**Kick-off: desktop business card cutter**

Copy shops print business cards ten to an A4 sheet and then trim them by hand. That is slow, and the cards vary in size. We will make an electric desk machine that any shop assistant can use, at 4,000 a year.

**What it must do**
- Turn one A4 sheet (210 x 297 mm) into ten cards of 90 x 54 mm, each within 0.2 mm.
- Take stock of 120 to 300 g/m², up to 0.3 mm thick.
- Cope with print that sits up to 3 mm off the sheet's centre, in either direction. The user must be able to correct for it to within 0.2 mm, and the setting must hold.
- Need no more than 10 s of cutting time a sheet, handling aside.
- Let the user get a crooked or jammed sheet back without tools.
- Run for half an hour at a stretch.

**Where it stands**
- On a shop counter under a shelf: at most 420 mm long, 300 mm deep with whatever supports the paper, and 110 mm high.
- At most 5 kg, since it is put away at night.
- 230 V, 50 Hz, from a loose cord with an IEC 60320 C13 connector.

**Safety**
- Fingers must not reach a cutting edge through any opening (ISO 13857).
- Electrical safety to IEC 62368-1.

**Money and making**
- Factory cost: aim for 110 euros.
- We build office machines in small series. The budget pays for one large tool; any others must be small.
- Assembly is by bench workers with hand tools. Nobody on the line can shim or measure cutters into place.

## Design

## Nine cuts from one sheet

Two columns of 90 mm use 180 of the 210 mm, and five rows of 54 mm use 270 of the 297 mm. That takes three cuts along the sheet and six across it, with margins of 15 and 13.5 mm when the print is centred.

The loads are small but awkward:
- Thin card must be sheared at up to six places at once.
- The cutters must stay in contact as they wear.
- A jam puts the whole motor torque on one blade.

## Where the second set of cuts goes

| Option | Outcome |
|---|---|
| One pass, with a moving cross knife | Needs indexing, sensors and a controller; too dear for 110 euros |
| Two slitting passes side by side | The mouths alone take 210 + 297 = 507 mm; the limit is 420 |
| Two passes, one straight above the other | Upper shaft of the lower pair at 49 mm, then 23 for the blades to pass, 22 between the upper shafts, 12 for a blade and 2.5 for the cover: 108.5 mm. That leaves 1.5 mm for every clearance, and the upper table hides the lower |
| **Two passes, the upper one stepped back** | Upper nip 33 mm behind the lower and 26 mm above it; 97 mm high over the thumbwheels |

The sheet goes short edge first into the lower mouth and leaves as two 90 mm strips. Each strip goes long edge first into the upper mouth and leaves as five cards. Both passes use the same cutter parts.

The lower pass is narrower, so its frame ends 64 mm short of the upper one. The 52 mm long motor stands in that space.

## Keeping nine blade pairs in contact

Fixed blades on both shafts would need spacers matched to hundredths of a millimetre, and nobody on the line can do that. So only the lower blade is fixed. A cone-point screw draws it to a dimple in the shaft, and the dimples carry the 90 and 54 mm pitches.

The thin upper blade slides on a key, with 1 mm of travel. A spring of 1.3 mm wire, three active coils and 19.3 mm mean diameter is squeezed from 30 to 11.5 mm: 81,500 x 1.3⁴ / (8 x 19.3³ x 3) x 18.5 = 25 N.

The blades are 22 and 24 mm across on 22 mm centres, so they overlap by 1 mm. That is generous, because the long shafts bow apart under the feed rings. I estimate that 0.65 to 0.7 mm is left with one card in the nip.

A silicone ring beside each cut presses the card on the rim of the fixed blade. Its 3 mm cord has a 2.5 mm gap, a squeeze of 17%.

## One motor, four shafts, one direction

A geared synchronous motor gives 50 rpm and reverses through a capacitor and a three-position rocker, with no electronics. A 24-tooth pinion drives 22 teeth:
- Speed: 50 x 24/22 = 54.5 rpm, and π x 22 x 54.5/60 = 63 mm/s at the rim.
- Torque: 0.8 x 22/24 = 0.73 N m before losses. I estimate a need of 0.5 to 0.6 N m, still to be tested.

Both lower shafts must turn the same way. A belt would do that but wants a tensioner. A 30-tooth idler on a fixed post does it with one more small moulding.

## Moving the paper, not the blades

Print that is off centre is met by shifting the sheet. Each of the four side guides is drawn by a threaded plunger, whose nut is a thumbwheel. A sliding guide with a clamp is cheaper, but moves as it is tightened.

One turn moves a guide 1.25 mm, so 0.2 mm is 14 mm of rim on the small wheels and 24 mm on the large. A spring pulls each guide's tongue into a vee slit, so that the fence cannot swivel.

## Fingers outside, cards through

The cover's mouths would admit a finger, so a steel guard stands behind each. Its sight slits are 3 mm wide, and the paper channel between guard and bed is 3.5 mm high. The bed lies 1.5 mm below the nip: 1 for the overlap, 0.3 for the card and 0.2 spare. Deflectors in the lower bed send the long margins to outlets of their own.

## One large tool, and what the rest is made of

The cover takes the large tool. Die-cast frame ends would need more big tools, so the frame is laser-cut and bent sheet.

| Pieces | Material | Process | What it asks of the shape |
|---|---|---|---|
| Cover | flame-retardant ABS | moulded, one slide | 2.5 mm walls, draft, openings along the pull |
| Guides, thumbwheels, arms | ABS | moulded | thin, even sections |
| Plungers, pinion, idler | acetal | moulded | cored gear webs |
| Frame plates, beds, guards | DC01, zinc plated | laser, brake | tenons and slots; bush seats reamed |
| Base | galvanised DX51D | laser, brake | relief at the inlet's bend |
| Shafts | C45 | turned, milled, ground | centre holes, dimples, flats |
| Blades | O1 tool steel | turned, hardened, ground | grinding stock |
| Roller hubs, collars | 6061-T6 | turned | one set screw each |
| Five shaft gears | sintered steel | pressed | one level, D-shaped bore |
| Idler post | free-cutting steel | turned | one plain profile |
| Springs | spring steel | coiled | closed ends |

Bought: motor, capacitor, rocker, fused C14 inlet, oiled bronze bushes, silicone rings, keys, clips, screws, nuts and feet.

## Closing the frame round the cutters

1. Take the sheet parts with nuts and bushes already pressed in by their supplier; screw the motor to the right plate.
2. Load the lower shafts, with each fixed blade 1.5 mm short of its place. Load the upper shafts with rollers, blades, springs and collars.
3. Close shafts, beds and guards between the plates. Slide the fixed blades up and lock them in their dimples.
4. Add idler, gears and clips. Screw the frame to the base, and snap in the inlet.
5. Fit switch, wheels, plungers and guides to the cover. Wire up, then lower the cover and screw it on.
6. Stick on the feet and snap in the arms.

## Check against the brief

| Target | Verdict |
|---|---|
| Ten cards, ±0.2 mm | Nominal pitches are right; tolerance to be tested |
| 120 to 300 g/m², 0.3 mm | Channel has room; cutting to be tested |
| Print 3 mm off centre | Met: ±7.5 mm on the short edge, ±4 mm on the long |
| Set to 0.2 mm, and hold | 14 mm of rim or more is fine enough, but the wheel floats 0.08 mm each way and the thread's play isn't fixed yet: their sum must be worked out; holding to be tested |
| 10 s a sheet | Met without slip: 297/63 + 2 x 90/63 = 7.6 s |
| Jam cleared without tools | Reverse is provided; to be tested |
| Half an hour's run | Vents under the motor, thermal protection; to be tested |
| 420 x 300 x 110 mm | Met: 380 x 265 x 97 mm, with arms and screw heads |
| 5 kg | Met: 4.4 kg |
| 230 V, C13 cord | Met by the motor and the C14 inlet |
| ISO 13857 | Front met on dimensions: 3 and 3.5 mm slits, edges over 4 mm behind, where 2 is asked. Margin outlets too: 7.5 mm high, edges over 30 mm behind, where 20 is asked. Card exit to be tested with a probe |
| IEC 62368-1 | To be tested |
| 110 euros | Not costed; served by repeated cutter parts, a sheet frame and no electronics. Parts, tools and labour must be priced before release |
| 4,000 a year, one large tool | Met: only the cover needs a large tool |
| No shimming or measuring | Met: dimples place the cutters, springs close them |
| Hand tools only | Open: clinch nuts and bushes need a press, so the sheet supplier must fit them |

Trade-offs I accept:
- On the 297 mm edge the head margin can be set only from 9.5 to 17.5 mm. Templates with a narrower one don't fit.
- With one nip in the first pass, the strips stop with 64 mm inside and are drawn out by hand.
- There is no chute, so the last five cards may lean in the exit.
- Changing a feed ring means opening the frame.
- The inlet's flange needs the cover's two hooks behind it, so the cord may be plugged in only with the cover on.

One point I don't accept yet: the pinion's flat carries 3 x 800 / (10 x 2.59²) = 36 MPa at rated torque, close to what acetal allows. Jams, reversing and heat come on top, so the pinion must be sintered steel like the shaft gears, unless a sum with all three clears it.

design.py (build123d, millimetres) builds the pieces and their assembly, and ends with product, the parts list, where each made piece names the folder of its shop programs. Its other words: bodies: what moves as one, the first standing still; joins: how the copies of a body hold; joints: a tree, each at 0 in the pose drawn; stops: copies that meet at the end of a range; couples: gears, screws, belts and cables; followers: pushed along until they touch; springs: their two ends; cables: drawn only; order: each copy with the way it comes from, and how far; show: about six seconds of the product at work; beside: lies by the product; yearly: how many are made in a year; spec: the ratings, loads, sizes and flows of such a product. Part 1 of 2:

FILE: design.py
"""Electric two-pass business card slitter: one A4 sheet in, ten cards of 90 x 54 out."""
from dataclasses import dataclass
from functools import cache
from math import acos, atan2, cos, degrees, pi, radians, sin, tan

from build123d import *

# Cover
LENGTH, DEPTH, RIM, WALL = 380, 146, 3, 2.5
DRAFT, END_DRAFT, END_R, EDGE_R = 1, 1.5, 4, 1.2
LEAN = tan(radians(DRAFT))
CREASE_Z, SHOULDER_Z = 50.5, 77  # rear shoulder
PROFILE = [((CREASE_Z - RIM) * LEAN, CREASE_Z, 6), (56, 93, 30), (123, 90, 12),
           (DEPTH - (SHOULDER_Z - RIM) * LEAN, SHOULDER_Z, 8)]  # y, z, radius
TRACK_DEPTH, RIB_W, RIB_H = 1.8, 1.2, 0.5
WELL_AT, WELL = (316.5, 11.5, 50), (22, 16)
SWITCH_CUT, INLET_CUT = (19.2, 13), (31.2, 27.2)  # cut-outs of a 21 x 15 rocker and a fused IEC 60320 C14 inlet
INLET_Y, INLET_Z, INLET_BEZEL = 119, 26, (34, 30)  # in the right end, clear of cards and dust
INLET_TOP, HOOKS, HOOK_W, HOOK_REACH, HOOK_SLOT = 45, (125, 132), 6, 4, 1.5  # top of the inlet's flange, and two ribs that hook over it
BOSSES, REAR_SCREWS, REAR_SCREW_Z = [(100, 25), (224, 25)], (15, 190, 365), 17
EXIT_TOP, SCRAP_X, SCRAP_W, SCRAP_SILL, SCRAP_H = 55, 100, 26, 20.5, 7.5  # one stepped exit for both passes, two for the long margins

# Support arms
ARM_L, ARM_W, ARM_T, ARM_X, ARM_BACK = 131, 18, 2.5, 48, 15
SOCKET, SOCKET_Y, SOCKET_DEPTH, LEG_T, BARB = (14, 8), 7.5, 12, 1.8, 0.6

# Side guides
GUIDE_W, GUIDE_T, FENCE_T, LUG_WEB, LUG_S = 23, 2.1, 2, 1.4, -18.5
PLUNGER_D, PLUNGER_PLAIN, PLUNGER_FLATS, LEAD = 8, 3.5, 6, 1.25  # M8 thread and flats
WHEEL_T, SERRATION = 5, 0.7
WHEEL_WEB, WHEEL_HUB_D, NUT_L, PLAY, THRUST_PLAY, CHEEK_T = 3.5, 11.4, 16, 0.2, 0.08, 1.2
SLIT_W, VEE, TONGUE_H, PEG_D, PEG_L = 3.4, 25, 1.8, 3, 6.5  # a spring draws each guide's tongue into a vee slit, without play
GUIDE_WASHER_T, GUIDE_SPRING_D, GUIDE_WIRE, GUIDE_SPRING_L, GUIDE_SPRING_FREE = 0.5, 5.5, 0.5, 4.5, 8.5  # 7 N

# Cutters
CARD = (90, 54, 0.3)
CENTRES, OVERLAP = 22, 1
SHAFT_D, JOURNAL_D, BORE, BUSH_BORE, CENTRE_HOLE = 11.96, 7.96, 12, 8, 2.5
BOSS_D, FIXED_RIM, FIXED_L, FIXED_SCREW = 20, 11, 19, 15
BLADE_D, BLADE_T, BLADE_HUB_D, BLADE_L, BEVEL, LAND, FLOAT = CENTRES + 2 * OVERLAP, 2.5, 17, 13, 30, 0.1, 1
KEY, KEY_L, KEYSEAT, KEYWAY_TO = 2, 10, 1.2, 6.9  # DIN 6885 A 2 x 2 x 10, which leaves the hub its wall
SPRING_D, WIRE, COILS, SPRING_FREE, SPRING_L = 20.6, 1.3, 3, 30, BLADE_L + FLOAT - BLADE_T  # 25 N
COLLAR_AT, COLLAR_L, DIMPLE = BLADE_L + FLOAT, 8, 1.5  # the cone of each set screw finds its place in a dimple of the shaft
ROLLER_GAP, ROLLER_L, ROLLER_SCREW, RING_AT = 1, 16, 12, 6  # the hub holds a sprung blade until its mate is slid up to it
RING_BORE, CORD, GROOVE_D, GROOVE_W = 16.5, 3, 17, 3.4  # stretched 3%, and squeezed 17% between groove and anvil

# Drive
MODULE, BACKLASH, GEAR_W, GEAR_TEETH, PINION_TEETH, IDLER_TEETH = 1, 0.12, 10, 22, 24, 30
BUSH_D, BUSH_L, BUSH_FLANGE, BUSH_TIGHT = 12, 8, (16, 2), 0.04  # ISO 2795 flanged bush 8 x 12 x 8
END_FLOAT, SLACK = 0.1, 0.6  # most blade springs push one way and hold the shafts to their left bushes; the right ends have slack
GEAR_AT, FLAT, CLIP_D, CLIP_GROOVE, PLAIN_END, DRIVE_END = BUSH_L + 2 * END_FLOAT, 7 - JOURNAL_D / 2, 6, 0.75, 9, 21.5
CLIP_AT = GEAR_AT + GEAR_W + 0.1
POST_D, POST_BORE, POST_FLANGE, POST_L = 6.9, 4.1, (12, 4.2), 14.6
MOTOR_D, MOTOR_L, MOTOR_BOSS, MOTOR_OFFSET, MOTOR_PCD, MOTOR_ANGLE = 60, 52, 14, 19, 48, 23

# Frame
SHEET_T, PLATE_T, BASE_Z = 1.2, 2, 5
BASE_TOP = BASE_Z + SHEET_T
LEFT_X, INNER_X, RIGHT_X, PLATE_BACK, FOOT_L, FOOT_HOLE = 34, 290, 354, DEPTH - 7, 13.5, 6  # inner faces of the plates
LEFT_FEET, INNER_FEET, RIGHT_FEET = (32, 80, 128), (32, 76, 118), (46, 128)
BED_DROP, EAR_L, EAR_W, EAR_HOLE, LIP_L = OVERLAP + CARD[2] + 0.2, 11, 11, 5.6, 5  # the beds lie under the deepest cut edge
TENON_W, TENON_PLAY = 5, 0.25  # tenons in the frame plates locate beds and guards
DEFLECTOR_AT, DEFLECTOR_L, DEFLECTOR_W, DEFLECTOR_ANGLE, ROOF_AT, ROOF_L = 31, 13, 17, 25, 39, 20  # lanced from the lower bed
GUARD_GAP, GUARD_FRONT, GUARD_BACK, GUARD_TENON, GUARD_WINDOW = 2, -14.5, 16.5, 13, 21
GUARD_EAR, GUARD_EAR_W = 15.5, 10  # one screw at its left end clamps and earths a guard
SIGHT = 3  # like the 3.5 between guard and bed, under the 4 mm of ISO 13857
FEET = [(x, y) for x in (45, LENGTH - 45) for y in (16, DEPTH - 16)]
CAPACITOR_AT, EARTH_AT, WIRE_CLIPS, WIRE_CLIP_HOLE = (365, 15), (340, 104), [(297, 96), (297, 44)], 4
VENT, VENT_X, VENT_PITCH, VENTS = (40, 1), 328, 4.5, 9  # air enters under the motor, by slits as narrow as IEC 62368-1 asks, and leaves by the paper slots
M3_CLEAR, M4_CLEAR, REAR_CLEAR, ST_CLEAR, ST_PILOT, ST35_CLEAR, ST35_PILOT = 3.6, 4.5, 5, 3.3, 2.3, 4, 2.8
M3_CLINCH, M4_CLINCH, M3_WASHER, M4_WASHER = 4.2, 5.4, 0.4, 0.5  # holes for self-clinching nuts, thickness of toothed washers
A4 = (210, 297)
SAMPLES = [(207, -163, 1), (201, -156, 14), (191, -146, 25)]  # x, y, angle


def feed_plane(x, y, z, tilt):
    """X across the paper, Y the way it runs, Z square to it."""
    return Plane((x, y, z), (1, 0, 0), (0, sin(radians(tilt)), cos(radians(tilt))))


def yz(plane, along, above):
    point = plane.from_local_coords((0, along, above))
    return point.Y, point.Z


@dataclass(eq=False)
class Slot:
    """One pass of the paper. Widths count from the slot's middle, lengths from the foot of its back wall."""
    name: str
    table: Plane
    wall_lean: float
    half: float  # to the side wall of the recess
    track: float  # to the inner end of a guide's track
    front: float  # front edge of the guides
    back: float  # their back edge
    tongue: tuple  # along the feed, and length inward from the fence
    ribs: tuple
    mouth: list  # half outline of the opening in the back wall
    axis: float  # plunger above the table
    lug: float  # its thickness
    pocket: float  # and the depth that takes the plunger
    fences: tuple  # as set, left and right
    wheel: float  # inner face of the thumbwheel
    wheel_d: float
    serrations: int
    wheel_slot: tuple
    plunger_l: float
    nip: Plane
    right: float  # frame plate at the right end
    cuts: list  # cut line, and the side on which its sprung blade lies
    bed: tuple  # front and back edge from the nip
    ears: tuple  # places of its ears
    tenons: tuple  # and of its tenons
    sight: float  # front end of its slits on the cut lines
    shield: list  # the guard's front, from its floor up: each bend's angle and the length after it
    sights: list  # slits in its last length: x, middle above the bend, width, height
    hood: tuple  # half width and back edge of the guard's floor behind the blades
    exit: tuple  # half width and sill

    def __post_init__(self):
        self.x = self.table.origin.X
        self.top, self.bottom = yz(self.nip, 0, CENTRES / 2), yz(self.nip, 0, -CENTRES / 2)
        self.adjuster = yz(self.table, LUG_S, self.axis)
        self.narrowest, self.widest = self.track + GUIDE_W, self.half - self.lug
        self.seat = self.lug - self.pocket
        self.hub_l = round(self.wheel - self.half - WALL - (TRACK_DEPTH + self.axis + WHEEL_HUB_D / 2) * LEAN - THRUST_PLAY, 2)
        self.shaft_l = self.right - LEFT_X - 2 * (BUSH_FLANGE[1] + END_FLOAT) - SLACK


LOWER = Slot(
    "lower", feed_plane(162, 49.3, 38.5, 0), DRAFT, half=119.5, track=74.5, front=-48, back=10.5, tongue=(-38, 21.5), ribs=(12.5, 37, 59, 69.5),
    mouth=[(0, 38, 2.5), (9.5, 11.5), (36, 11.5), (36.3, 13), (57.2, 13), (57.5, 11.5), (97.5, 11.5), (98, 18.5), (124, 18.5)],
    axis=9.5, lug=6, pocket=2, fences=(107, 113), wheel=131.5, wheel_d=48, serrations=68, wheel_slot=(5.8, 33.8), plunger_l=37,
    nip=feed_plane(162, 81, 38, 0), right=INNER_X, cuts=[(-CARD[0], -1), (0, 1), (CARD[0], 1)],
    bed=(-31, 57.5), ears=(-16.5, 40), tenons=(-27, 12), sight=-23.5,
    shield=[(45, 4.5), (45, 29)], sights=[(0, 10, SIGHT, 15), (-104, 4, 20, SIGHT), (104, 4, 20, SIGHT)], hood=(88, 58), exit=(95, 35))
UPPER = Slot(
    "upper", feed_plane(194, 96, 71.7, 18), 0, half=156.5, track=119.5, front=-43, back=-0.5, tongue=(-27, 15.5), ribs=(0, 32.5, 65.5, 85.5, 112.5),
    mouth=[(0, 5), (21, 5), (CARD[1] / 2, 16.5, 0.5), (33, 5), (65.5, 5), (66, 9), (85, 9), (85.5, 5), (161, 5)],
    axis=6, lug=4, pocket=1.4, fences=(148.5, 150), wheel=166.5, wheel_d=28, serrations=40, wheel_slot=(65.3, 95.3), plunger_l=26,
    nip=feed_plane(194, 114.4, 64, 24), right=RIGHT_X,  # the nip points at the table's back edge
    cuts=[(k * CARD[1] / 2, -1 if k < -1 else 1) for k in (-5, -3, -1, 1, 3, 5)],
    bed=(-18.5, 28), ears=(16.5,), tenons=(-14.5, 7), sight=-15.5,
    shield=[(84, 13)], sights=[(side * x, *slit) for side in (-1, 1) for x, *slit in ((CARD[1] / 2, 6.5, SIGHT, 8), (75.5, 4, 19, SIGHT))], hood=(155, 27), exit=(155, 47.5))
SLOTS, SIDES = (LOWER, UPPER), (-1, 1)
SHOULDER_X = LEFT_X + BUSH_FLANGE[1] + END_FLOAT


def step(centre, distance, angle):
    return centre[0] + distance * cos(radians(angle)), centre[1] + distance * sin(radians(angle))


def bearing(start, end):
    return degrees(atan2(end[1] - start[1], end[0] - start[0]))


PINION_AT = step(UPPER.bottom, -MODULE * (GEAR_TEETH + PINION_TEETH) / 2, MOTOR_ANGLE)
MOTOR_AT = step(PINION_AT, -MOTOR_OFFSET, MOTOR_ANGLE)
MOTOR_SCREWS = [step(MOTOR_AT, MOTOR_PCD / 2, MOTOR_ANGLE + a) for a in range(45, 360, 90)]
IDLER_REACH = MODULE * (GEAR_TEETH + IDLER_TEETH) / 2
IDLER_AT = step(LOWER.bottom, IDLER_REACH, bearing(LOWER.bottom, UPPER.bottom)
                - degrees(acos((Vector(UPPER.bottom) - Vector(LOWER.bottom)).length / 2 / IDLER_REACH)))
ON_FLOOR = (Align.CENTER, Align.CENTER, Align.MIN)


def outline(points):
    """A polygon; a third number rounds that corner."""
    with BuildSketch() as s:
        Polygon(*[p[:2] for p in points], align=None)
        for x, y, radius in (p for p in points if len(p) == 3):
            fillet(s.vertices().sort_by_distance((x, y, 0))[0], radius)
    face = s.face()
    return face if face.normal_at().Z > 0 else -face


def prism(plane, points, start, end):
    with BuildPart() as p:
        with BuildSketch(plane.offset(min(start, end))):
            add(outline(points))
        extrude(amount=abs(end - start))
    return p.part


def pad(x, y, z, size, height, draft=DRAFT):
    """A block that stands on z and narrows upward (or widens, with a negative draft)."""
    with BuildPart() as p:
        with BuildSketch(Plane.XY.offset(z)), Locations((x, y)):
            Rectangle(*size)
        with BuildSketch(Plane.XY.offset(z + height)), Locations((x, y)):
            Rectangle(*(s - 2 * height * tan(radians(draft)) for s in size))
        loft(ruled=True)
    return p.part


def turned(points):
    """A profile of (radius, z) revolved about Z."""
    with BuildPart() as p:
        with BuildSketch(Plane.XZ):
            add(outline(points))
        revolve(axis=Axis.Z)
    return p.part


def radial_hole(d, z):
    return Solid.make_cylinder(d / 2, BOSS_D, Plane.YZ.shift_origin((0, 0, z)))


# ---------------------------------------------------------------- cover

def recess(slot, grow):
    """The hollow of a feed table with its two sunken guide tracks."""
    floor, wall_top = -grow, grow + 90 * tan(radians(slot.wall_lean))
    section = [yz(slot.table, *p) for p in [(-60, floor), (grow, floor), (wall_top, 90 + floor), (-60, 90 + floor)]]
    front = slot.front - 0.5 - grow if slot is UPPER else -60  # the lower tracks run out through the front wall
    front_y, front_z = yz(slot.table, front, floor - TRACK_DEPTH)
    track = [(front_y, front_z), yz(slot.table, grow - TRACK_DEPTH * tan(radians(slot.wall_lean)), floor - TRACK_DEPTH),
             section[1], (front_y - 5 * LEAN, front_z + 5)]
    z, half = yz(slot.table, LUG_S, -TRACK_DEPTH)[1], slot.half + grow
    sides = [(slot.x + side * (half + h * LEAN), z + h) for side, h in ((-1, -20), (1, -20), (1, 120), (-1, 120))]
    with BuildPart() as p:
        add(prism(Plane.YZ, section, 0, LENGTH))
        for side in SIDES:
            add(prism(Plane.YZ, track, slot.x + side * (slot.track - grow), slot.x + side * (half + 5)))
        add(prism(Plane.XZ, sides, -2 * DEPTH, DEPTH), mode=Mode.INTERSECT)
    return p.part


def cover_form(inset):
    """The cover's outer form, or with an inset the room inside it."""
    below, end = 2 * inset, tan(radians(END_DRAFT))
    with BuildPart() as p:
        with BuildSketch(Plane.YZ):
            add(outline([(-below * LEAN, RIM - below), *PROFILE, (DEPTH + below * LEAN, RIM - below)]))
            if inset:
                offset(amount=-inset)
        extrude(amount=LENGTH)
        ends = [(inset + h * end, RIM + h) for h in (-20, 100)]
        add(prism(Plane.XZ, ends + [(LENGTH - x, z) for x, z in ends[::-1]], -2 * DEPTH, DEPTH), mode=Mode.INTERSECT)
        end_faces = p.faces().filter_by(lambda f: abs(f.normal_at().X) > 0.9)
        fillet([e for f in end_faces for e in f.edges() if e.center().Z > RIM + 1], END_R - inset)
        for slot in (UPPER, LOWER):
            add(recess(slot, inset), mode=Mode.SUBTRACT)
            if not inset:
                fillet(p.edges(Select.NEW).filter_by(lambda e: e.center().Z > slot.table.origin.Z + 1), EDGE_R)
        x, y, z = WELL_AT
        add(pad(x, y, z - inset, [s + 2 * inset for s in WELL], 30, -DRAFT), mode=Mode.SUBTRACT)
    return p.part


def vee(along, bottom, top):
    """Section of a guide's slit, and of its tongue, between two heights above the table."""
    half = lambda h: SLIT_W / 2 + (h + TRACK_DEPTH + WALL) * tan(radians(VEE))
    return [(along + side * half(h), h) for side, h in ((-1, bottom), (1, bottom), (1, top), (-1, top))]


def guide_slits():
    return [slot.table.location * prism(Plane.YZ, vee(slot.tongue[0], -TRACK_DEPTH - WALL - 0.3, 0.5 - TRACK_DEPTH),
                                        side * (slot.narrowest - slot.tongue[1] - 0.5), side * (slot.half - 1)) for slot in SLOTS for side in SIDES]


@cache
def cover_outside():
    with BuildPart() as p:
        add(cover_form(0))
        for slot in SLOTS:  # paper ribs
            rib = [yz(slot.table, *q) for q in [(slot.front + 2, -1), (1, -1), (1, RIB_H), (slot.front + 5, RIB_H)]]
            for x in {slot.x + side * w for w in slot.ribs for side in SIDES}:
                add(prism(Plane.YZ, rib, x - RIB_W / 2, x + RIB_W / 2))
        add(guide_slits(), mode=Mode.SUBTRACT)
    return p.part


def inlet_hook(y):
    """A rib on the right end wall. It reaches behind the inlet's flange, with a lead-in, and takes the push of the plug"""
    x, low, high = LENGTH - WALL - (INLET_TOP - RIM) * tan(radians(END_DRAFT)) - HOOK_SLOT, INLET_TOP - HOOK_REACH, INLET_TOP + 1
    slot = [(x - 1.5, low), (x + 2 * HOOK_W, low), (x + 2 * HOOK_W, high), (x, high, 0.6), (x - 0.05, INLET_TOP - 1.5)]
    with BuildPart() as p:
        add(pad(x, y, low, (2 * HOOK_W, CHEEK_T), 50, -0.5))
        add(prism(Plane.XZ, slot, -DEPTH, 0), mode=Mode.SUBTRACT)
    return p.part


@cache
def cover_room():
    table_z = LOWER.table.origin.Z
    with BuildPart() as p:
        add(cover_form(WALL))
        add(guide_slits(), mode=Mode.SUBTRACT)
        with Locations(*[(x, y, BASE_TOP) for x, y in BOSSES]):  # screw bosses
            Cone(3.5, 3.8, table_z - BASE_TOP, align=ON_FLOOR, mode=Mode.SUBTRACT)
        for side in SIDES:
            add(pad(LENGTH / 2 + side * (LENGTH / 2 - 4), 12, BASE_TOP, (6, 1), 55, -0.5), mode=Mode.SUBTRACT)  # stands on the base
            collar = SOCKET[0] + 3.4, SOCKET[1] + 7.4  # round an arm's socket, joined to the front wall
            add(pad(LOWER.x + side * ARM_X, SOCKET_Y - 2, table_z - SOCKET_DEPTH, collar, SOCKET_DEPTH, -DRAFT), mode=Mode.SUBTRACT)
            for slot in SLOTS:  # a cheek at the outer end of each thumbwheel's hub, and two ribs that flank the hub
                (y, z), w = slot.adjuster, slot.wheel - slot.hub_l + NUT_L + THRUST_PLAY + CHEEK_T / 2 + 0.08
                add(pad(slot.x + side * w, y, z - 3, (CHEEK_T, WHEEL_HUB_D + 2), 40, -0.5), mode=Mode.SUBTRACT)
                for way in SIDES:
                    add(pad(slot.x + side * (w + 2.5), y + way * (WHEEL_HUB_D / 2 + PLAY + CHEEK_T / 2), z - 3, (8, CHEEK_T), 40, -0.5), mode=Mode.SUBTRACT)
        add([inlet_hook(y) for y in HOOKS], mode=Mode.SUBTRACT)
    return p.part


def arch(slot, d, start, end):
    """A notch over the plunger's axis, open downward."""
    left, crown, right = (step(slot.adjuster, d / 2, angle) for angle in (180 - DRAFT, 90, DRAFT))
    with BuildPart() as p:
        with BuildSketch(Plane.YZ.offset(min(start, end))):
            with BuildLine():
                ThreePointArc(right, crown, left)
                Polyline(left, step(left, 16, -90 - DRAFT), step(right, 16, -90 + DRAFT), right)
            make_face()
        extrude(amount=abs(end - start))
    return p.part


@cache
def cover_openings():
    """Every opening that the core forms from below."""
    cuts = [pad(*WELL_AT[:2], WELL_AT[2] - WALL - 1, SWITCH_CUT, WALL + 2, 0),
            pad(LENGTH - 1, INLET_Y, RIM - 1, (8, INLET_BEZEL[0] + 3), INLET_Z + INLET_BEZEL[1] / 2 - RIM + 2)]
    cuts += [Solid.make_cone(ST35_PILOT / 2 + 0.03, ST35_PILOT / 2 - 0.28, LOWER.table.origin.Z - WALL - RIM, Plane((x, y, RIM))) for x, y in BOSSES]
    for slot in SLOTS:
        wall = slot.table * Plane.XZ.rotated((-slot.wall_lean, 0, 0)).location
        half = [*slot.mouth, (slot.mouth[-1][0], -8)]
        mouth = [(-w, *rest) for w, *rest in half[:0:-1]] + half[len(half[0]) == 2:]
        cuts.append(wall * prism(Plane.XY, mouth, -WALL - 1, 0))
        for side in SIDES:  # notches for the plunger in wall and cheek, slot for the thumbwheel
            at, hub_end = lambda w: slot.x + side * w, slot.wheel - slot.hub_l + NUT_L
            cuts.append(arch(slot, PLUNGER_D + 2 * PLAY, at(slot.half - 0.5), at(slot.half + WALL + 1)))
            cuts.append(arch(slot, PLUNGER_D + 2 * PLAY, at(hub_end - 0.5), at(hub_end + CHEEK_T + 1)))
            (front, back), wide = slot.wheel_slot, WHEEL_T + 2 * PLAY + slot.wheel_d * LEAN / 2
            cuts.append(pad(at(slot.wheel + WHEEL_T / 2), (front + back) / 2, slot.adjuster[1], (wide, back - front + 0.3), 28, 0.5))
    for side in SIDES:
        cuts.append(pad(LOWER.x + side * ARM_X, SOCKET_Y, LOWER.table.origin.Z - SOCKET_DEPTH - 1, [s + 0.25 for s in SOCKET], SOCKET_DEPTH + 2, 0.5))
    return cuts


@cache
def cover_windows():
    """The stepped exit, the outlets for the margins and the screw holes in the back wall"""
    back = Plane((0, DEPTH - WALL - 2, 0), (1, 0, 0), (0, 1, 0)).location  # local Y points down
    cuts = [back * pad(slot.x, -(slot.exit[1] + top) / 2, 0, (2 * slot.exit[0], top - slot.exit[1]), 15, -DRAFT)
            for slot, top in ((UPPER, EXIT_TOP), (LOWER, UPPER.exit[1] + 1))]  # the lip of the upper bed parts the two
    cuts += [back * pad(LOWER.x + side * SCRAP_X, -SCRAP_SILL - SCRAP_H / 2, 0, (SCRAP_W, SCRAP_H), 15, -DRAFT) for side in SIDES]
    return cuts + [back * Solid.make_cone(REAR_CLEAR / 2, REAR_CLEAR / 2 + 15 * LEAN, 15, Plane((x, -REAR_SCREW_Z, 0))) for x in REAR_SCREWS]


def make_cover():
    with BuildPart() as p:
        add(cover_outside())
        add(cover_room(), mode=Mode.SUBTRACT)
        add([*cover_openings(), *cover_windows()], mode=Mode.SUBTRACT)
    return p.part


def make_support_arm():
    """Origin: under the arm, in the middle of its two snap legs."""
    x, ramp, tip = SOCKET[0] / 2 - 0.05, 0.05 - SOCKET_DEPTH, -SOCKET_DEPTH - 3.5
    with BuildPart() as p:
        with BuildSketch(), Locations((0, ARM_BACK - SOCKET_Y - ARM_L / 2)):
            SlotOverall(ARM_L, ARM_W, rotation=90)
        extrude(amount=ARM_T)
        fillet(p.edges().group_by(Axis.Z)[-1], 1.2)
        leg = [(x - LEG_T - 0.1, 0), (x, 0), (x, ramp), (x + BARB, ramp - BARB), (x + BARB, ramp - BARB - 0.5),
               (x - 0.4, tip), (x - LEG_T + 0.1, tip)]  # a 45 degree catch that a pull of about 30 N frees
        for side in SIDES:
            with BuildPart():
                add(prism(Plane.XZ, [(side * a, b) for a, b in leg], -5, 5))
                add(pad(0, 0, tip, (ARM_W, SOCKET[1] - 0.35), -tip, -0.5), mode=Mode.INTERSECT)
    return p.part

# ---------------------------------------------------------------- side guides

def guide_pocket(slot):
    """Takes the plunger's flats, so that it can't turn."""
    floor = RIB_H - GUIDE_T
    return pad(slot.seat + 2, LUG_S, floor, (4.2, PLUNGER_FLATS + 0.45), slot.axis + PLUNGER_D / 2 + PLAY - floor, 0.5)


def guide_screw_hole(slot, reach):
    place = Plane((slot.seat, LUG_S, slot.axis), z_dir=(-1, 0, 0)).location
    return place * turned([(0, -0.5), (ST_CLEAR / 2, -0.5), (ST_CLEAR / 2, LUG_WEB), (3, LUG_WEB),
                           (3 + reach * LEAN / 2, LUG_WEB + reach), (0, LUG_WEB + reach)])


def peg_place(slot, side):
    """Under the table in the middle of a guide's tongue, with Z downward."""
    along, length = slot.tongue
    return Pos(side * (slot.lug - 1.5 - length) / 2, along, -TRACK_DEPTH - WALL) * Rot(X=180)


def make_guide(slot, side):
    """Origin: on the table at the foot of the back wall, in line with the fence."""
    floor, top = RIB_H - GUIDE_T, slot.axis + 6.5
    fence = [(slot.front, floor), (slot.back, floor), (slot.back - 0.2, 3.5), (LUG_S, slot.axis - 1), (slot.front + 0.2, 2.5)]
    lug = [(LUG_S - 6.5, floor), (LUG_S + 6.5, floor), (LUG_S + 4.8, top, 1.5), (LUG_S - 4.8, top, 1.5)]
    along, length = slot.tongue
    with BuildPart() as p:
        add(prism(Plane.XY, [(-GUIDE_W, slot.front), (0.5, slot.front), (0.5, slot.back), (-GUIDE_W, slot.back)], floor, RIB_H))
        for section, thick in ((fence, FENCE_T), (lug, slot.lug)):
            with BuildPart():
                add(prism(Plane.YZ, section, 0, thick))
                add(pad(thick / 2, LUG_S, floor, (thick, 100), top - floor + 1, 0.6), mode=Mode.INTERSECT)
        add(prism(Plane.YZ, vee(along, -TRACK_DEPTH - TONGUE_H, floor), -length, slot.lug - 1.5))  # cored tongue and its peg
        peg = peg_place(slot, 1)
        add(pad(peg.position.X, along, floor - WALL, (length + slot.lug - 4, 1.8), WALL), mode=Mode.SUBTRACT)
        with Locations(peg * Pos(Z=PEG_L)):
            Cylinder(PEG_D / 2, PEG_L + floor - peg.position.Z, align=(Align.CENTER, Align.CENTER, Align.MAX))
        add([guide_pocket(slot), guide_screw_hole(slot, 3)], mode=Mode.SUBTRACT)
        if side < 0:
            mirror(about=Plane.YZ, mode=Mode.REPLACE)
    return p.part


def make_plunger(slot):
    """M8 up to its flats; the thread locks itself."""
    r, length = PLUNGER_D / 2, slot.plunger_l
    with BuildPart() as p:
        add(turned([(0, 0), (r, 0), (r, length - 0.8), (r - 0.8, length), (0, length)]))
        with GridLocations(PLUNGER_FLATS + PLUNGER_D, 0, 2, 1):
            Box(PLUNGER_D, PLUNGER_D, slot.pocket + 0.3, align=ON_FLOOR, mode=Mode.SUBTRACT)
        add(turned([(0, 0), (ST_PILOT / 2, 0), (ST_PILOT / 2, 9), (0, 9.7)]), mode=Mode.SUBTRACT)
    return p.part


def make_thumbwheel(slot, bore=PLUNGER_D, taper=0):
    """The nut of its plunger. Origin: on its inner face, with Z outward."""
    r, hub, end, sunk = slot.wheel_d / 2, WHEEL_HUB_D / 2, NUT_L - slot.hub_l, (WHEEL_T - WHEEL_WEB) / 2
    with BuildPart() as p:
        with BuildSketch(Plane.XY.offset(WHEEL_T / 2)):
            Polygon(*[step((0, 0), r - SERRATION * (k % 2), k * 180 / slot.serrations) for k in range(2 * slot.serrations)], align=None)
        extrude(amount=WHEEL_T / 2, both=True)
        for face, way in ((0, 1), (WHEEL_T, -1)):  # cored from both sides
            add(turned([(0, face), (r - 2.7, face), (r - 2.9, face + way * sunk), (0, face + way * sunk)]), mode=Mode.SUBTRACT)
        add(turned([(0, -slot.hub_l), (hub - 0.15, -slot.hub_l), (hub, WHEEL_T / 2), (hub - 0.1, end), (0, end)]))
        add(turned([(0, -slot.hub_l), (bore / 2, -slot.hub_l), *[(bore / 2 - taper, WHEEL_T / 2)] * bool(taper), (bore / 2, end), (0, end)]), mode=Mode.SUBTRACT)
    return p.part


# ---------------------------------------------------------------- cutters and drive

def journal(driven, longer=0):
    """(radius, distance from the shoulder), outward."""
    r, end = JOURNAL_D / 2, DRIVE_END if driven else PLAIN_END
    groove = [(r, CLIP_AT), (CLIP_D / 2, CLIP_AT), (CLIP_D / 2, CLIP_AT + CLIP_GROOVE), (r, CLIP_AT + CLIP_GROOVE)]
    centre = [(CENTRE_HOLE / 2, end), (0, end - CENTRE_HOLE / 2 / tan(radians(30)))]
    return [(r, 0), *[(x, z + longer) for x, z in [*groove * driven, (r, end - 0.5), (r - 0.5, end), *centre]]]


def keyseats(slot):
    return [slot.x + cut + way * BLADE_L / 2 - SHOULDER_X for cut, way in slot.cuts]


def dimples(slot, top):
    screws = (COLLAR_AT + COLLAR_L / 2, -ROLLER_GAP - ROLLER_SCREW) if top else (-FIXED_SCREW,)
    return sorted(slot.x + cut + way * screw - SHOULDER_X for cut, way in slot.cuts for screw in screws)


def make_shaft(slot, top):
    """Origin: the left shoulder. Every left end drives a gear; the long bottom shaft is driven at its right end."""
    length, both = slot.shaft_l, slot is UPPER and not top
    with BuildPart() as p:
        add(turned([(r, -z) for r, z in journal(True)[::-1]] + [(SHAFT_D / 2, 0), (SHAFT_D / 2, length)] + [(r, length + z) for r, z in journal(both, 2 * SLACK * both)]))
        with Locations(*[(FLAT + 2, 0, z) for z in [-GEAR_AT - 10, length + 2 * SLACK + GEAR_AT + 10][:1 + both]]):
            Box(4, BORE, 20, mode=Mode.SUBTRACT)
        with Locations(*[Pos(SHAFT_D / 2 - DIMPLE, 0, z) * Rot(Y=90) for z in dimples(slot, top)]):
            Cone(0, 2 * DIMPLE, 2 * DIMPLE, align=ON_FLOOR, mode=Mode.SUBTRACT)
        if top:
            with BuildSketch(Plane.YZ.offset(SHAFT_D / 2 - KEYSEAT)), Locations(*[(0, z) for z in keyseats(slot)]):
                SlotOverall(KEY_L, KEY, rotation=90)
            extrude(amount=KEY, mode=Mode.SUBTRACT)
    return p.part


def make_fixed_blade():
    """Origin: its cutting face. The rim is also the anvil of the feed ring."""
    rim, boss = CENTRES / 2, BOSS_D / 2
    with BuildPart() as p:
        add(turned([(BORE / 2, 0), (rim, 0), (rim, FIXED_RIM - 1), (boss, FIXED_RIM), (boss, FIXED_L - 0.5), (boss - 0.5, FIXED_L), (BORE / 2, FIXED_L)]))
        add(radial_hole(4, FIXED_SCREW), mode=Mode.SUBTRACT)
    return p.part


BEVEL_TOP = LAND + (BLADE_D - BOSS_D) / 2 * tan(radians(BEVEL))


def make_sprung_blade():
    """Origin: its cutting face."""
    hub = BLADE_HUB_D / 2
    with BuildPart() as p:
        add(turned([(BORE / 2, 0), (BLADE_D / 2, 0), (BLADE_D / 2, LAND), (BOSS_D / 2, BEVEL_TOP), (BOSS_D / 2, BLADE_T), (hub, BLADE_T, 0.5),
                    (hub, BLADE_L - 0.3), (hub - 0.3, BLADE_L), (BORE / 2, BLADE_L)]))
        Box(KEYWAY_TO, KEY + 0.1, BLADE_L, align=(Align.MIN, Align.CENTER, Align.MIN), mode=Mode.SUBTRACT)
    return p.part


def make_roller_hub():
    r, near, far = BOSS_D / 2, RING_AT - GROOVE_W / 2, RING_AT + GROOVE_W / 2
    with BuildPart() as p:
        add(turned([(BORE / 2, 0), (r, 0), (r, near), (GROOVE_D / 2, near), (GROOVE_D / 2, far), (r, far),
                    (r, ROLLER_L - 0.5), (r - 0.5, ROLLER_L), (BORE / 2, ROLLER_L)]))
        add(radial_hole(4, ROLLER_SCREW), mode=Mode.SUBTRACT)
    return p.part


def tube(outside, inside, length):
    return turned([(inside / 2, 0), (outside / 2, 0), (outside / 2, length), (inside / 2, length)])


def make_blade_spring():
    """A coil, drawn as its envelope"""
    return tube(SPRING_D, SPRING_D - 2 * WIRE, SPRING_L)


def make_guide_spring():
    """A coil, drawn as its envelope"""
    return tube(GUIDE_SPRING_D, GUIDE_SPRING_D - 2 * GUIDE_WIRE, GUIDE_SPRING_L)


def make_collar():
    r = BOSS_D / 2
    with BuildPart() as p:
        add(turned([(BORE / 2, 0), (r, 0), (r, COLLAR_L - 0.5), (r - 0.5, COLLAR_L), (BORE / 2, COLLAR_L)]))
        add(radial_hole(4, COLLAR_L / 2), mode=Mode.SUBTRACT)
    return p.part


def gear_outline(teeth):
    """Involute teeth, 20 degrees, the first one on +X."""
    pitch = MODULE * teeth / 2
    base, tip, root = pitch * cos(radians(20)), pitch + MODULE, pitch - 1.25 * MODULE
    involute = lambda r: tan(acos(base / r)) - acos(base / r)
    half = lambda r: degrees((pi * MODULE / 2 - BACKLASH) / 2 / pitch + involute(pitch) - involute(r))
    with BuildSketch() as s:
        with BuildLine():
            for a in (k * 360 / teeth for k in range(teeth)):
                for way in SIDES:
                    flank = [step((0, 0), r, a + way * half(r)) for r in (base, pitch, tip)]
                    ThreePointArc(*flank)
                    Line(flank[0], step((0, 0), root, a + way * (half(base) + 0.6)))
                ThreePointArc(*[step((0, 0), tip, a + k * half(tip)) for k in (-1, 0, 1)])
                ThreePointArc(*[step((0, 0), root, a + b) for b in (half(base) + 0.6, 180 / teeth, 360 / teeth - half(base) - 0.6)])
        make_face()
    return s.sketch


def d_bore():
    with BuildSketch() as s:
        Circle(BUSH_BORE / 2 + 0.02)
        split(bisect_by=Plane.YZ.offset(FLAT + 0.05), keep=Keep.BOTTOM)
    return s.sketch


def make_gear(teeth=GEAR_TEETH, bore=None, cored=False):
    with BuildPart() as p:
        with BuildSketch():
            add(gear_outline(teeth))
            add(bore or d_bore(), mode=Mode.SUBTRACT)
        extrude(amount=GEAR_W)
        hub, rim = 6.3, MODULE * teeth / 2 - 3.6
        for face, way in ((0, 1), (GEAR_W, -1)) if cored else ():
            add(turned([(hub, face), (rim, face), (rim - 0.2, face + way * (GEAR_W - WALL) / 2), (hub + 0.2, face + way * (GEAR_W - WALL) / 2)]), mode=Mode.SUBTRACT)
    return p.part


def make_pinion():
    return make_gear(PINION_TEETH, cored=True)


def make_idler():
    return make_gear(IDLER_TEETH, Circle(POST_D / 2 + 0.1), cored=True)


def make_idler_post():
    (flange, high), r = POST_FLANGE, POST_D / 2
    return turned([(POST_BORE / 2, 0), (flange / 2, 0), (flange / 2, high), (r, high), (r, POST_L - 0.2), (r - 0.2, POST_L), (POST_BORE / 2, POST_L)])


# ---------------------------------------------------------------- sheet steel

@dataclass
class Flange:
    """Bent from the edge at `at` of the web, or of the flange `on`; that edge faces `out` degrees. Its face has X away from the bend and Y along it."""
    at: tuple
    out: float
    width: float
    face: Face | Sketch
    angle: float = 90
    on: "Flange" = None

    def edge(self, thick):
        return (self.on.plane(thick).location if self.on else Location()) * Location((*self.at, 0), self.out)

    def plane(self, thick):
        """The flange's face on the side that was the blank's underside; the inner radius is one thickness."""
        lift = 2 * thick if self.angle > 0 else -thick
        return Plane(self.edge(thick) * Pos(Z=lift) * Rot(Y=-self.angle) * Pos(Z=-lift))


@dataclass
class Blank:
    thick: float
    web: Sketch
    flanges: list
    drilled: list  # (plane, x, y, diameter) of holes that are drilled or reamed after bending


def tab(length, width):
    return outline([(0, -width / 2), (length, -width / 2, 2), (length, width / 2, 2), (0, width / 2)])


def folded(blank):
    t = blank.thick
    with BuildPart() as p:
        extrude(blank.web, t, dir=(0, 0, 1))
        for f in blank.flanges:
            edge, lift = f.edge(t), 2 * t if f.angle > 0 else -t
            root = edge * Face.make_rect(f.width, t, Plane.YZ.shift_origin((0, 0, t / 2)))
            revolve(root, Axis((0, 0, lift), (0, -f.angle, 0)).located(edge), abs(f.angle))
            extrude(f.plane(t) * f.face, t, dir=f.plane(t).z_dir)
        for plane, x, y, d in blank.drilled:
            with Locations(plane.location * Pos(x, y)):
                Cylinder(d / 2, t, align=ON_FLOOR, mode=Mode.SUBTRACT)
    return p.part


def bed_screws(slot):
    return [yz(slot.nip, along, -BED_DROP - 2 * SHEET_T - EAR_HOLE) for along in slot.ears]


def guard_screw(slot):
    return yz(slot.nip, GUARD_EAR, GUARD_GAP + 2 * SHEET_T + EAR_HOLE)


def mortises(slot, left):
    """Places in (y, z) of the tenons of a bed, of its guard's front and, at the right end, of the guard's floor."""
    bed, floor = slot.nip.offset(-BED_DROP - SHEET_T).location, slot.nip.offset(GUARD_GAP).location
    front = floor * guard_blank(slot).flanges[-1].plane(SHEET_T).location * Pos(slot.shield[-1][1] / 3, 0) * Rot(Z=90)
    planes = [Plane(at) for at in (*[bed * Pos(0, along) for along in slot.tenons], front, *([] if left else [floor * Pos(0, GUARD_TENON)]))]
    return [Location(yz(plane, 0, SHEET_T / 2), bearing(yz(plane, 0, 0), yz(plane, 1, 0))) for plane in planes]


PLATE_LOW = BASE_TOP + 2 * PLATE_T
SADDLE = WHEEL_HUB_D / 2 + 5


def saddle(slot):
    y, z = slot.adjuster
    return [(y - SADDLE, z), (y + SADDLE, z)]


def plate_blank(points, slots, feet, way, holes=(), seats=(), left=False):
    """A frame plate in (y, z), with its foot bent toward `way` in x."""
    front, back = points[0][0], points[-1][0]
    with BuildSketch() as s:
        add(outline([(front, PLATE_LOW), *points, (back, PLATE_LOW)]))
        for at, d in [*holes, *[(at, M3_CLEAR) for slot in slots for at in bed_screws(slot)],
                      *[(slot.adjuster, WHEEL_HUB_D + 4 * PLAY) for slot in slots]]:
            with Locations(at):
                Circle(d / 2, mode=Mode.SUBTRACT)
        with Locations(*[at for slot in slots for at in mortises(slot, left)]):
            Rectangle(TENON_W + TENON_PLAY, SHEET_T + TENON_PLAY, mode=Mode.SUBTRACT)
    middle = (front + back) / 2
    foot = Flange((middle, PLATE_LOW), -90, back - front, tab(FOOT_L, back - front), 90 * way)
    drilled = [(Plane.XY, *at, BUSH_D) for slot in slots for at in (slot.top, slot.bottom)] + [(Plane.XY, *at, d) for at, d in seats]
    return Blank(PLATE_T, s.sketch, [foot], drilled + [(foot.plane(PLATE_T), FOOT_HOLE, y - middle, M4_CLINCH) for y in feet])


PLATE_REAR = [*saddle(UPPER), (122, 85.5, 5), (PLATE_BACK, 74, 5)]


def left_plate_blank():
    return plate_blank([*saddle(LOWER), (60, 70, 5), *PLATE_REAR], SLOTS, LEFT_FEET, -1,
                       [(guard_screw(slot), M3_CLEAR) for slot in SLOTS], [(IDLER_AT, POST_BORE)], left=True)


def inner_plate_blank():
    return plate_blank([*saddle(LOWER), (54, 62, 3), (93, 62, 3), (102, 36, 3), (130, 36, 3)], [LOWER], INNER_FEET, -1)


def right_plate_blank():
    blank = plate_blank([(34, 58, 5), *PLATE_REAR], [UPPER], RIGHT_FEET, 1, [(at, M4_CLEAR) for at in MOTOR_SCREWS], [(PINION_AT, MOTOR_BOSS)])
    blank.web -= Pos(INLET_Y, INLET_Z) * RectangleRounded(31, 16, 3)  # passes the inlet's terminals
    return blank


def tenons(slot):
    """A strip across the frame, whose ends are a pair of tenons."""
    with BuildSketch() as s:
        RectangleRounded(slot.right - LEFT_X + 2 * PLATE_T - 0.4, TENON_W, 0.5)
    return s.sketch


def bed_blank(slot):
    """Carries the paper from the table through the nip to the exit; the fixed blades rise through its windows."""
    (front, back), width, flanges, drilled = slot.bed, slot.right - LEFT_X - 4 * SHEET_T, [], []
    lip = (2 * SCRAP_X - SCRAP_W if slot is LOWER else width) - 6
    window = [(-FIXED_L - 2, -8.5, 1.5), (SIGHT / 2, -8.5), (SIGHT / 2, 6.5), (-1.5, 13.5, 1), (-6, 8.5), (-FIXED_L - 2, 8.5, 1.5)]  # its tail lifts a cut corner
    with BuildSketch() as s:
        with Locations((0, (front + back) / 2)):
            Rectangle(width, back - front)
        with Locations(*[(0, along) for along in slot.tenons]):
            add(tenons(slot))
        for cut, way in slot.cuts:
            add(outline([(cut + way * x, *rest) for x, *rest in window]), mode=Mode.SUBTRACT)
            with Locations((cut, slot.sight / 2)):
                SlotOverall(-slot.sight, SIGHT, rotation=90, mode=Mode.SUBTRACT)
        if slot is LOWER:
            for x in (-SCRAP_X, SCRAP_X):  # a margin dives under its deflector, and slides along the roof behind it to its outlet
                with Locations((x, DEFLECTOR_AT - DEFLECTOR_L / 2 - 0.5)):
                    RectangleRounded(SCRAP_W, DEFLECTOR_L + 5, 0.7, mode=Mode.SUBTRACT)
                with Locations((x, ROOF_AT + ROOF_L / 2)):
                    RectangleRounded(SCRAP_W, ROOF_L + 4, 0.7, mode=Mode.SUBTRACT)
                for y, out, length, wide, way in ((DEFLECTOR_AT, -90, DEFLECTOR_L, DEFLECTOR_W, 1), (ROOF_AT, 90, ROOF_L, SCRAP_W - 4, -1)):
                    with Locations((x, y + 2 * way)):
                        Rectangle(wide, 4)
                    flanges.append(Flange((x, y), out, wide, tab(length, wide), way * DEFLECTOR_ANGLE))
    flanges.append(Flange((0, back), 90, lip, tab(LIP_L, lip), -90))
    for along in slot.ears:  # each ear lies on a frame plate and carries a clinch nut
        for side in SIDES:
            flanges.append(Flange((side * width / 2, along), 90 - 90 * side, EAR_W, tab(EAR_L, EAR_W), -90))
            drilled.append((flanges[-1].plane(SHEET_T), EAR_HOLE, 0, M3_CLINCH))
    return Blank(SHEET_T, s.sketch, flanges, drilled)


@cache
def guard_blank(slot):
    """Its front shuts the mouth off from the blades and leads the paper in; its floor keeps the paper down as far as the exit."""
    height, (half, back), width = slot.shield[-1][1], slot.hood, slot.right - LEFT_X - TENON_PLAY
    near, far = -ROLLER_GAP - ROLLER_L - 1.5, COLLAR_AT + COLLAR_L + 1.5
    ear = Flange((LEFT_X + 2 * SHEET_T - slot.x, GUARD_EAR), 180, GUARD_EAR_W, tab(EAR_L, GUARD_EAR_W))
    with BuildSketch() as floor:
        with Locations((0, GUARD_FRONT)):
            Rectangle(width, GUARD_BACK - GUARD_FRONT, align=(Align.CENTER, Align.MIN))
        with Locations((0, GUARD_FRONT + 2)):
            RectangleRounded(2 * half, back - GUARD_FRONT - 2, 2, align=(Align.CENTER, Align.MIN))
        with Locations((0, GUARD_TENON)):
            add(tenons(slot))
        with Locations(*[(cut + way * (near + far) / 2, 0) for cut, way in slot.cuts]):
            RectangleRounded(far - near, GUARD_WINDOW, 1.5, mode=Mode.SUBTRACT)
        with GridLocations(width, 0, 2, 1):  # clears the bushes
            Rectangle(8, GUARD_WINDOW, mode=Mode.SUBTRACT)
        with Locations(ear.at):  # root of its ear
            Rectangle(8, GUARD_EAR_W, align=(Align.MIN, Align.CENTER))
            Rectangle(8, GUARD_EAR_W, align=(Align.MAX, Align.CENTER), mode=Mode.SUBTRACT)
    with BuildSketch() as front:
        add(tab(height, width))
        with Locations(Location((height / 3, 0), 90)):
            add(tenons(slot))
        for x, middle, wide, high in slot.sights:
            with Locations((middle, x)):
                RectangleRounded(high, wide, 1, mode=Mode.SUBTRACT)
    flanges, at, out, on = [ear], (0, GUARD_FRONT), -90, None
    for angle, length in slot.shield:
        on = Flange(at, out, width, front.sketch if length == height else Pos(length / 2) * Face.make_rect(length, width), angle, on)
        flanges, at, out = [*flanges, on], (length, 0), 0
    return Blank(SHEET_T, floor.sketch, flanges, [(ear.plane(SHEET_T), EAR_HOLE, 0, M3_CLINCH)])


FOOT_SCREWS = [(x + way * (PLATE_T * (1 + outward) + FOOT_HOLE), y) for x, way, outward, feet in
               ((LEFT_X, -1, 1, LEFT_FEET), (INNER_X, -1, 0, INNER_FEET), (RIGHT_X, 1, 1, RIGHT_FEET)) for y in feet]

def base_blank():
    front, back, width = WALL + 0.5 + 2 * SHEET_T, DEPTH - WALL - 0.1 - 2 * SHEET_T, LENGTH - 2 * WALL - 1
    rise, half, end, wide = BASE_Z + 2 * SHEET_T, width / 2 - 4, LENGTH - WALL - 0.2 - 2 * SHEET_T, INLET_BEZEL[0] + 8
    with BuildSketch() as web:
        with Locations((LENGTH / 2, (front + back) / 2)):
            RectangleRounded(width, back - front, 2)
        with Locations((end, INLET_Y - wide / 2)):  # room and relief for the bend of the inlet's flange
            Rectangle(5, DEPTH, align=(Align.MIN, Align.MIN), mode=Mode.SUBTRACT)
            with Locations((-1.5, 0)):
                SlotOverall(8, 1.4, align=(Align.MIN, Align.MAX), mode=Mode.SUBTRACT)
        with Locations(*FOOT_SCREWS, CAPACITOR_AT, EARTH_AT):
            Circle(M4_CLEAR / 2, mode=Mode.SUBTRACT)
        with Locations(*BOSSES):
            Circle(ST35_CLEAR / 2, mode=Mode.SUBTRACT)
        with Locations(*WIRE_CLIPS):
            Circle(WIRE_CLIP_HOLE / 2, mode=Mode.SUBTRACT)
        with Locations((VENT_X, MOTOR_AT[0])), GridLocations(VENT_PITCH, 0, VENTS, 1):
            SlotOverall(*VENT, rotation=90, mode=Mode.SUBTRACT)
    with BuildSketch() as rear:
        add(tab(REAR_SCREW_Z - rise + 7, 2 * half))
        with Locations(*[(SCRAP_SILL - rise + 8, LENGTH / 2 - LOWER.x + side * SCRAP_X) for side in SIDES]):
            RectangleRounded(20, SCRAP_W + 2, 2, mode=Mode.SUBTRACT)
    with BuildSketch() as inlet:
        add(tab(INLET_TOP - rise, wide))
        with Locations((INLET_Z - rise, 0)):
            RectangleRounded(*INLET_CUT[::-1], 0.6, mode=Mode.SUBTRACT)
    flanges = [Flange((LENGTH / 2, front), -90, 2 * half, tab(8, 2 * half)), Flange((LENGTH / 2, back), 90, 2 * half, rear.sketch, 90 + DRAFT),
               Flange((end, INLET_Y), 0, wide, inlet.sketch, 90 + END_DRAFT)]
    return Blank(SHEET_T, web.sketch, flanges, [(flanges[1].plane(SHEET_T), REAR_SCREW_Z - rise, LENGTH / 2 - x, M4_CLINCH) for x in REAR_SCREWS])


def make_base():
    return folded(base_blank())


def make_left_plate():
    return folded(left_plate_blank())


def make_inner_plate():
    return folded(inner_plate_blank())


def make_right_plate():
    return folded(right_plate_blank())


def make_bed(slot):
    return folded(bed_blank(slot))


def make_guard(slot):
    return folded(guard_blank(slot))


# ---------------------------------------------------------------- bought parts, their outsides only

def make_screw(d, length, head, high, point=0.5, tip=0.78):
    """A pan head with a cross recess."""
    with BuildPart() as p:
        add(turned([(0, -length), (tip * d / 2, -length), (d / 2, point - length), (d / 2, 0), (head / 2, 0), (head / 2, high * 0.5), (head * 0.32, high), (0, high)]))
        with Locations((0, 0, high)), PolarLocations(0, 2, angular_range=180):
            Box(d, d / 4, high, mode=Mode.SUBTRACT)
    return p.part


def make_tapping_screw(d, length):
    return make_screw(d, length, 1.9 * d, 0.83 * d, 0.8 * d, 0.2)


def make_set_screw():
    with BuildPart() as p:
        add(turned([(0, -5), (0.5, -5), (2, -3.5), (2, 0), (0, 0)]))
        with BuildSketch():
            RegularPolygon(1, 6, major_radius=False)
        extrude(amount=-2, mode=Mode.SUBTRACT)
    return p.part


def make_nut(locking=False):
    with BuildPart() as p:
        with BuildSketch():
            RegularPolygon(3.5, 6, major_radius=False)
            Circle(2, mode=Mode.SUBTRACT)
        extrude(amount=3.2)
        if locking:
            add(turned([(2, 3.2), (3.3, 3.2), (2.8, 5), (2, 5)]))
    return p.part


def make_clinch_nut(d, shank, body, high):
    return turned([(d / 2, -0.9), (shank / 2, -0.9), (shank / 2, 0), (body / 2, 0), (body / 2, high), (d / 2, high)])


def make_clip():
    with BuildPart() as p:
        add(tube(12, CLIP_D, 0.7))
        Box(6, 5.3, 0.7, align=(Align.MIN, Align.CENTER, Align.MIN), mode=Mode.SUBTRACT)
    return p.part


def make_bush():
    (flange, high), r = BUSH_FLANGE, (BUSH_D + BUSH_TIGHT) / 2
    return turned([(BUSH_BORE / 2, -high), (flange / 2, -high), (flange / 2, 0), (r, 0), (r, BUSH_L - high), (BUSH_BORE / 2, BUSH_L - high)])


def make_key():
    with BuildPart() as p:
        with BuildSketch(Plane.YZ.offset(SHAFT_D / 2 - KEYSEAT)):
            SlotOverall(KEY_L, KEY, rotation=90)
        extrude(amount=KEY)
    return p.part


def make_motor():
    """Origin: the mounting face, with the output shaft off centre on +X."""
    with BuildPart() as p:
        add(turned([(0, -MOTOR_L), (MOTOR_D / 2, -MOTOR_L, 2), (MOTOR_D / 2, 0), (0, 0)]))
        with Locations((MOTOR_OFFSET, 0)):
            Cylinder(MOTOR_BOSS / 2 - 0.025, 5, align=ON_FLOOR)
            Cylinder(BUSH_BORE / 2, 20, mode=Mode.SUBTRACT)
        with PolarLocations(MOTOR_PCD / 2, 4, 45):
            Cylinder(2, 16, mode=Mode.SUBTRACT)
        with Locations((-MOTOR_D / 2, 0, MOTOR_LEADS[1][2])):  # grommet of its three leads
            Box(6, 6, 12)
    return p.part


MOTOR_LEADS = [(-MOTOR_D / 2 - 3, 0, z - MOTOR_L) for z in (6.5, 10, 13.5)]
MOTOR_SHOULDER = BUSH_FLANGE[1] + END_FLOAT - SLACK


def make_motor_shaft():
    """Ordered with the flat and clip groove of the cutter shafts."""
    with BuildPart() as p:
        add(turned([(0, MOTOR_SHOULDER - 10), (JOURNAL_D / 2, MOTOR_SHOULDER - 10), *journal(True)[1:]]))
        with Locations((FLAT + 2, 0, GEAR_AT + 10)):
            Box(4, BORE, 20, mode=Mode.SUBTRACT)
    return p.part


def snap_in(bezel, high, cut, deep, panel, tabs):
    """The body of a panel part: bezel above z = 0, a barb at each end under the panel, and flat terminals."""
    x = cut[0] / 2 - 0.1
    with BuildPart() as p:
        Box(*bezel, high, align=ON_FLOOR)
        fillet(p.edges().filter_by(Axis.Z), 1)
        with Locations((0, 0, -deep)):
            Box(cut[0] - 0.2, cut[1] - 0.4, deep, align=ON_FLOOR)
            with Locations(*tabs):
                Box(0.8, 4.8, 14)
        for side in SIDES:
            add(prism(Plane.XZ, [(side * x, -panel), (side * (x + 0.6), -panel), (side * x, -panel - 4)], -3, 3))
    return p.part


SWITCH_TABS, INLET_TABS, ROCK = [(-7, 0), (0, 0), (7, 0)], [(-10, 0), (0, 0), (10, 0)], 12


def make_switch():
    with BuildPart() as p:
        add(snap_in((21, 15), 2, SWITCH_CUT, 11, WALL, SWITCH_TABS))
        with Locations((0, 0, -2.65)):
            Box(17, 10.6, 10, align=ON_FLOOR, mode=Mode.SUBTRACT)
        Cylinder(1.05, 12, rotation=(90, 0, 0), mode=Mode.SUBTRACT)
    return p.part


def make_rocker():
    with BuildPart() as p:
        with BuildSketch(Plane.XZ):
            with BuildLine():
                Polyline((-7.2, 4.8), (-7.8, -1), (7.8, -1), (7.2, 4.8))
                ThreePointArc((7.2, 4.8), (0, 3.6), (-7.2, 4.8))
            make_face()
        extrude(amount=5.1, both=True)
        Cylinder(1, 11.9, rotation=(90, 0, 0))
    return p.part


def make_inlet():
    with BuildPart() as p:
        add(snap_in(INLET_BEZEL, 3, INLET_CUT, 17, SHEET_T, INLET_TABS))
        add(prism(Plane.XY, [(-12, 12, 1), (12, 12, 1), (12, 0), (8, -4), (-8, -4), (-12, 0)], -14, 3), mode=Mode.SUBTRACT)
        with Locations((-7, 6, -14), (7, 6, -14), (0, 2, -14)):
            Box(2, 4, 13, align=ON_FLOOR)
        with Locations((0, -9.5, 3)):  # fuse drawer
            Box(24, 7, 1)
    return p.part


CAPACITOR_TABS = [(-24, 0, 22), (-12, 0, 22)]


def make_capacitor():
    """Origin: under the hole of its ear."""
    with BuildPart() as p:
        with Locations((-18, 0)):
            Box(26, 12, 22, align=ON_FLOOR)
        Box(10, 9, 2.5, align=ON_FLOOR)
        Cylinder(M4_CLEAR / 2, 6, mode=Mode.SUBTRACT)
        with Locations(*CAPACITOR_TABS):
            Box(0.8, 4.8, 12)
    return p.part


def make_wire_clip():
    """Origin: on the base, which its barbed peg snaps through."""
    r = WIRE_CLIP_HOLE / 2 - 0.1
    with BuildPart() as p:
        Box(8, 4, 7, align=ON_FLOOR)
        with Locations((0, 0, 3.5)):
            Box(5.6, 4, 4, mode=Mode.SUBTRACT)
        add(turned([(0, 0), (r, 0), (r, -SHEET_T), (r + 0.5, -SHEET_T), (r - 0.6, -SHEET_T - 3), (0, -SHEET_T - 3)]))
    return p.part


def make_earth_tag():
    with BuildPart() as p:
        with BuildSketch():
            Circle(4)
            Rectangle(14, 4, align=(Align.MAX, Align.CENTER))
            Circle(2.15, mode=Mode.SUBTRACT)
        extrude(amount=0.8)
    return p.part


# ---------------------------------------------------------------- places

def axle(x, centre, turn=0, way=1):
    """Z along the machine (or against it), X turned up from +y."""
    return Plane((x, *centre), (0, *step((0, 0), 1, turn)), (way, 0, 0)).location


def meshed(driver, driver_teeth, turn, centre, teeth):
    """The turn at which a gear's gap faces its driver's tooth."""
    line = bearing(driver, centre)
    return line + 180 + 180 / teeth + (line - turn) * driver_teeth / teeth


TURN = {UPPER.bottom: MOTOR_ANGLE}
for driver, z1, centre, z2 in [(UPPER.bottom, GEAR_TEETH, PINION_AT, PINION_TEETH), (UPPER.bottom, GEAR_TEETH, UPPER.top, GEAR_TEETH),
                               (UPPER.bottom, GEAR_TEETH, IDLER_AT, IDLER_TEETH), (IDLER_AT, IDLER_TEETH, LOWER.bottom, GEAR_TEETH),
                               (LOWER.bottom, GEAR_TEETH, LOWER.top, GEAR_TEETH)]:
    TURN[centre] = meshed(driver, z1, TURN[driver], centre, z2)


def on_shaft(x, centre, way=1):
    return axle(x, centre, TURN[centre], way)


SETS = [(slot, slot.x + cut, way) for slot in SLOTS for cut, way in slot.cuts]
GUIDES = [(slot, side, fence) for slot in SLOTS for side, fence in zip(SIDES, slot.fences)]
ENDS = [(SHOULDER_X, centre, -1) for slot in SLOTS for centre in (slot.bottom, slot.top)] + [(RIGHT_X - MOTOR_SHOULDER, UPPER.bottom, 1)]
PINION_END = (RIGHT_X - MOTOR_SHOULDER, PINION_AT, 1)
BUSHES = [(x, centre, way) for slot in SLOTS for x, way in ((LEFT_X, -1), (slot.right, 1)) for centre in (slot.bottom, slot.top)]
EAR_SCREWS = [(f"{slot.name.title()} bed", axle(x + way * PLATE_T, at, 0, way)) for slot in SLOTS for x, way in ((LEFT_X, -1), (slot.right, 1)) for at in bed_screws(slot)]
EAR_SCREWS += [(name, axle(LEFT_X - PLATE_T, guard_screw(slot), 0, -1)) for slot, name in zip(SLOTS, ("Guard", "Upper guard"))]
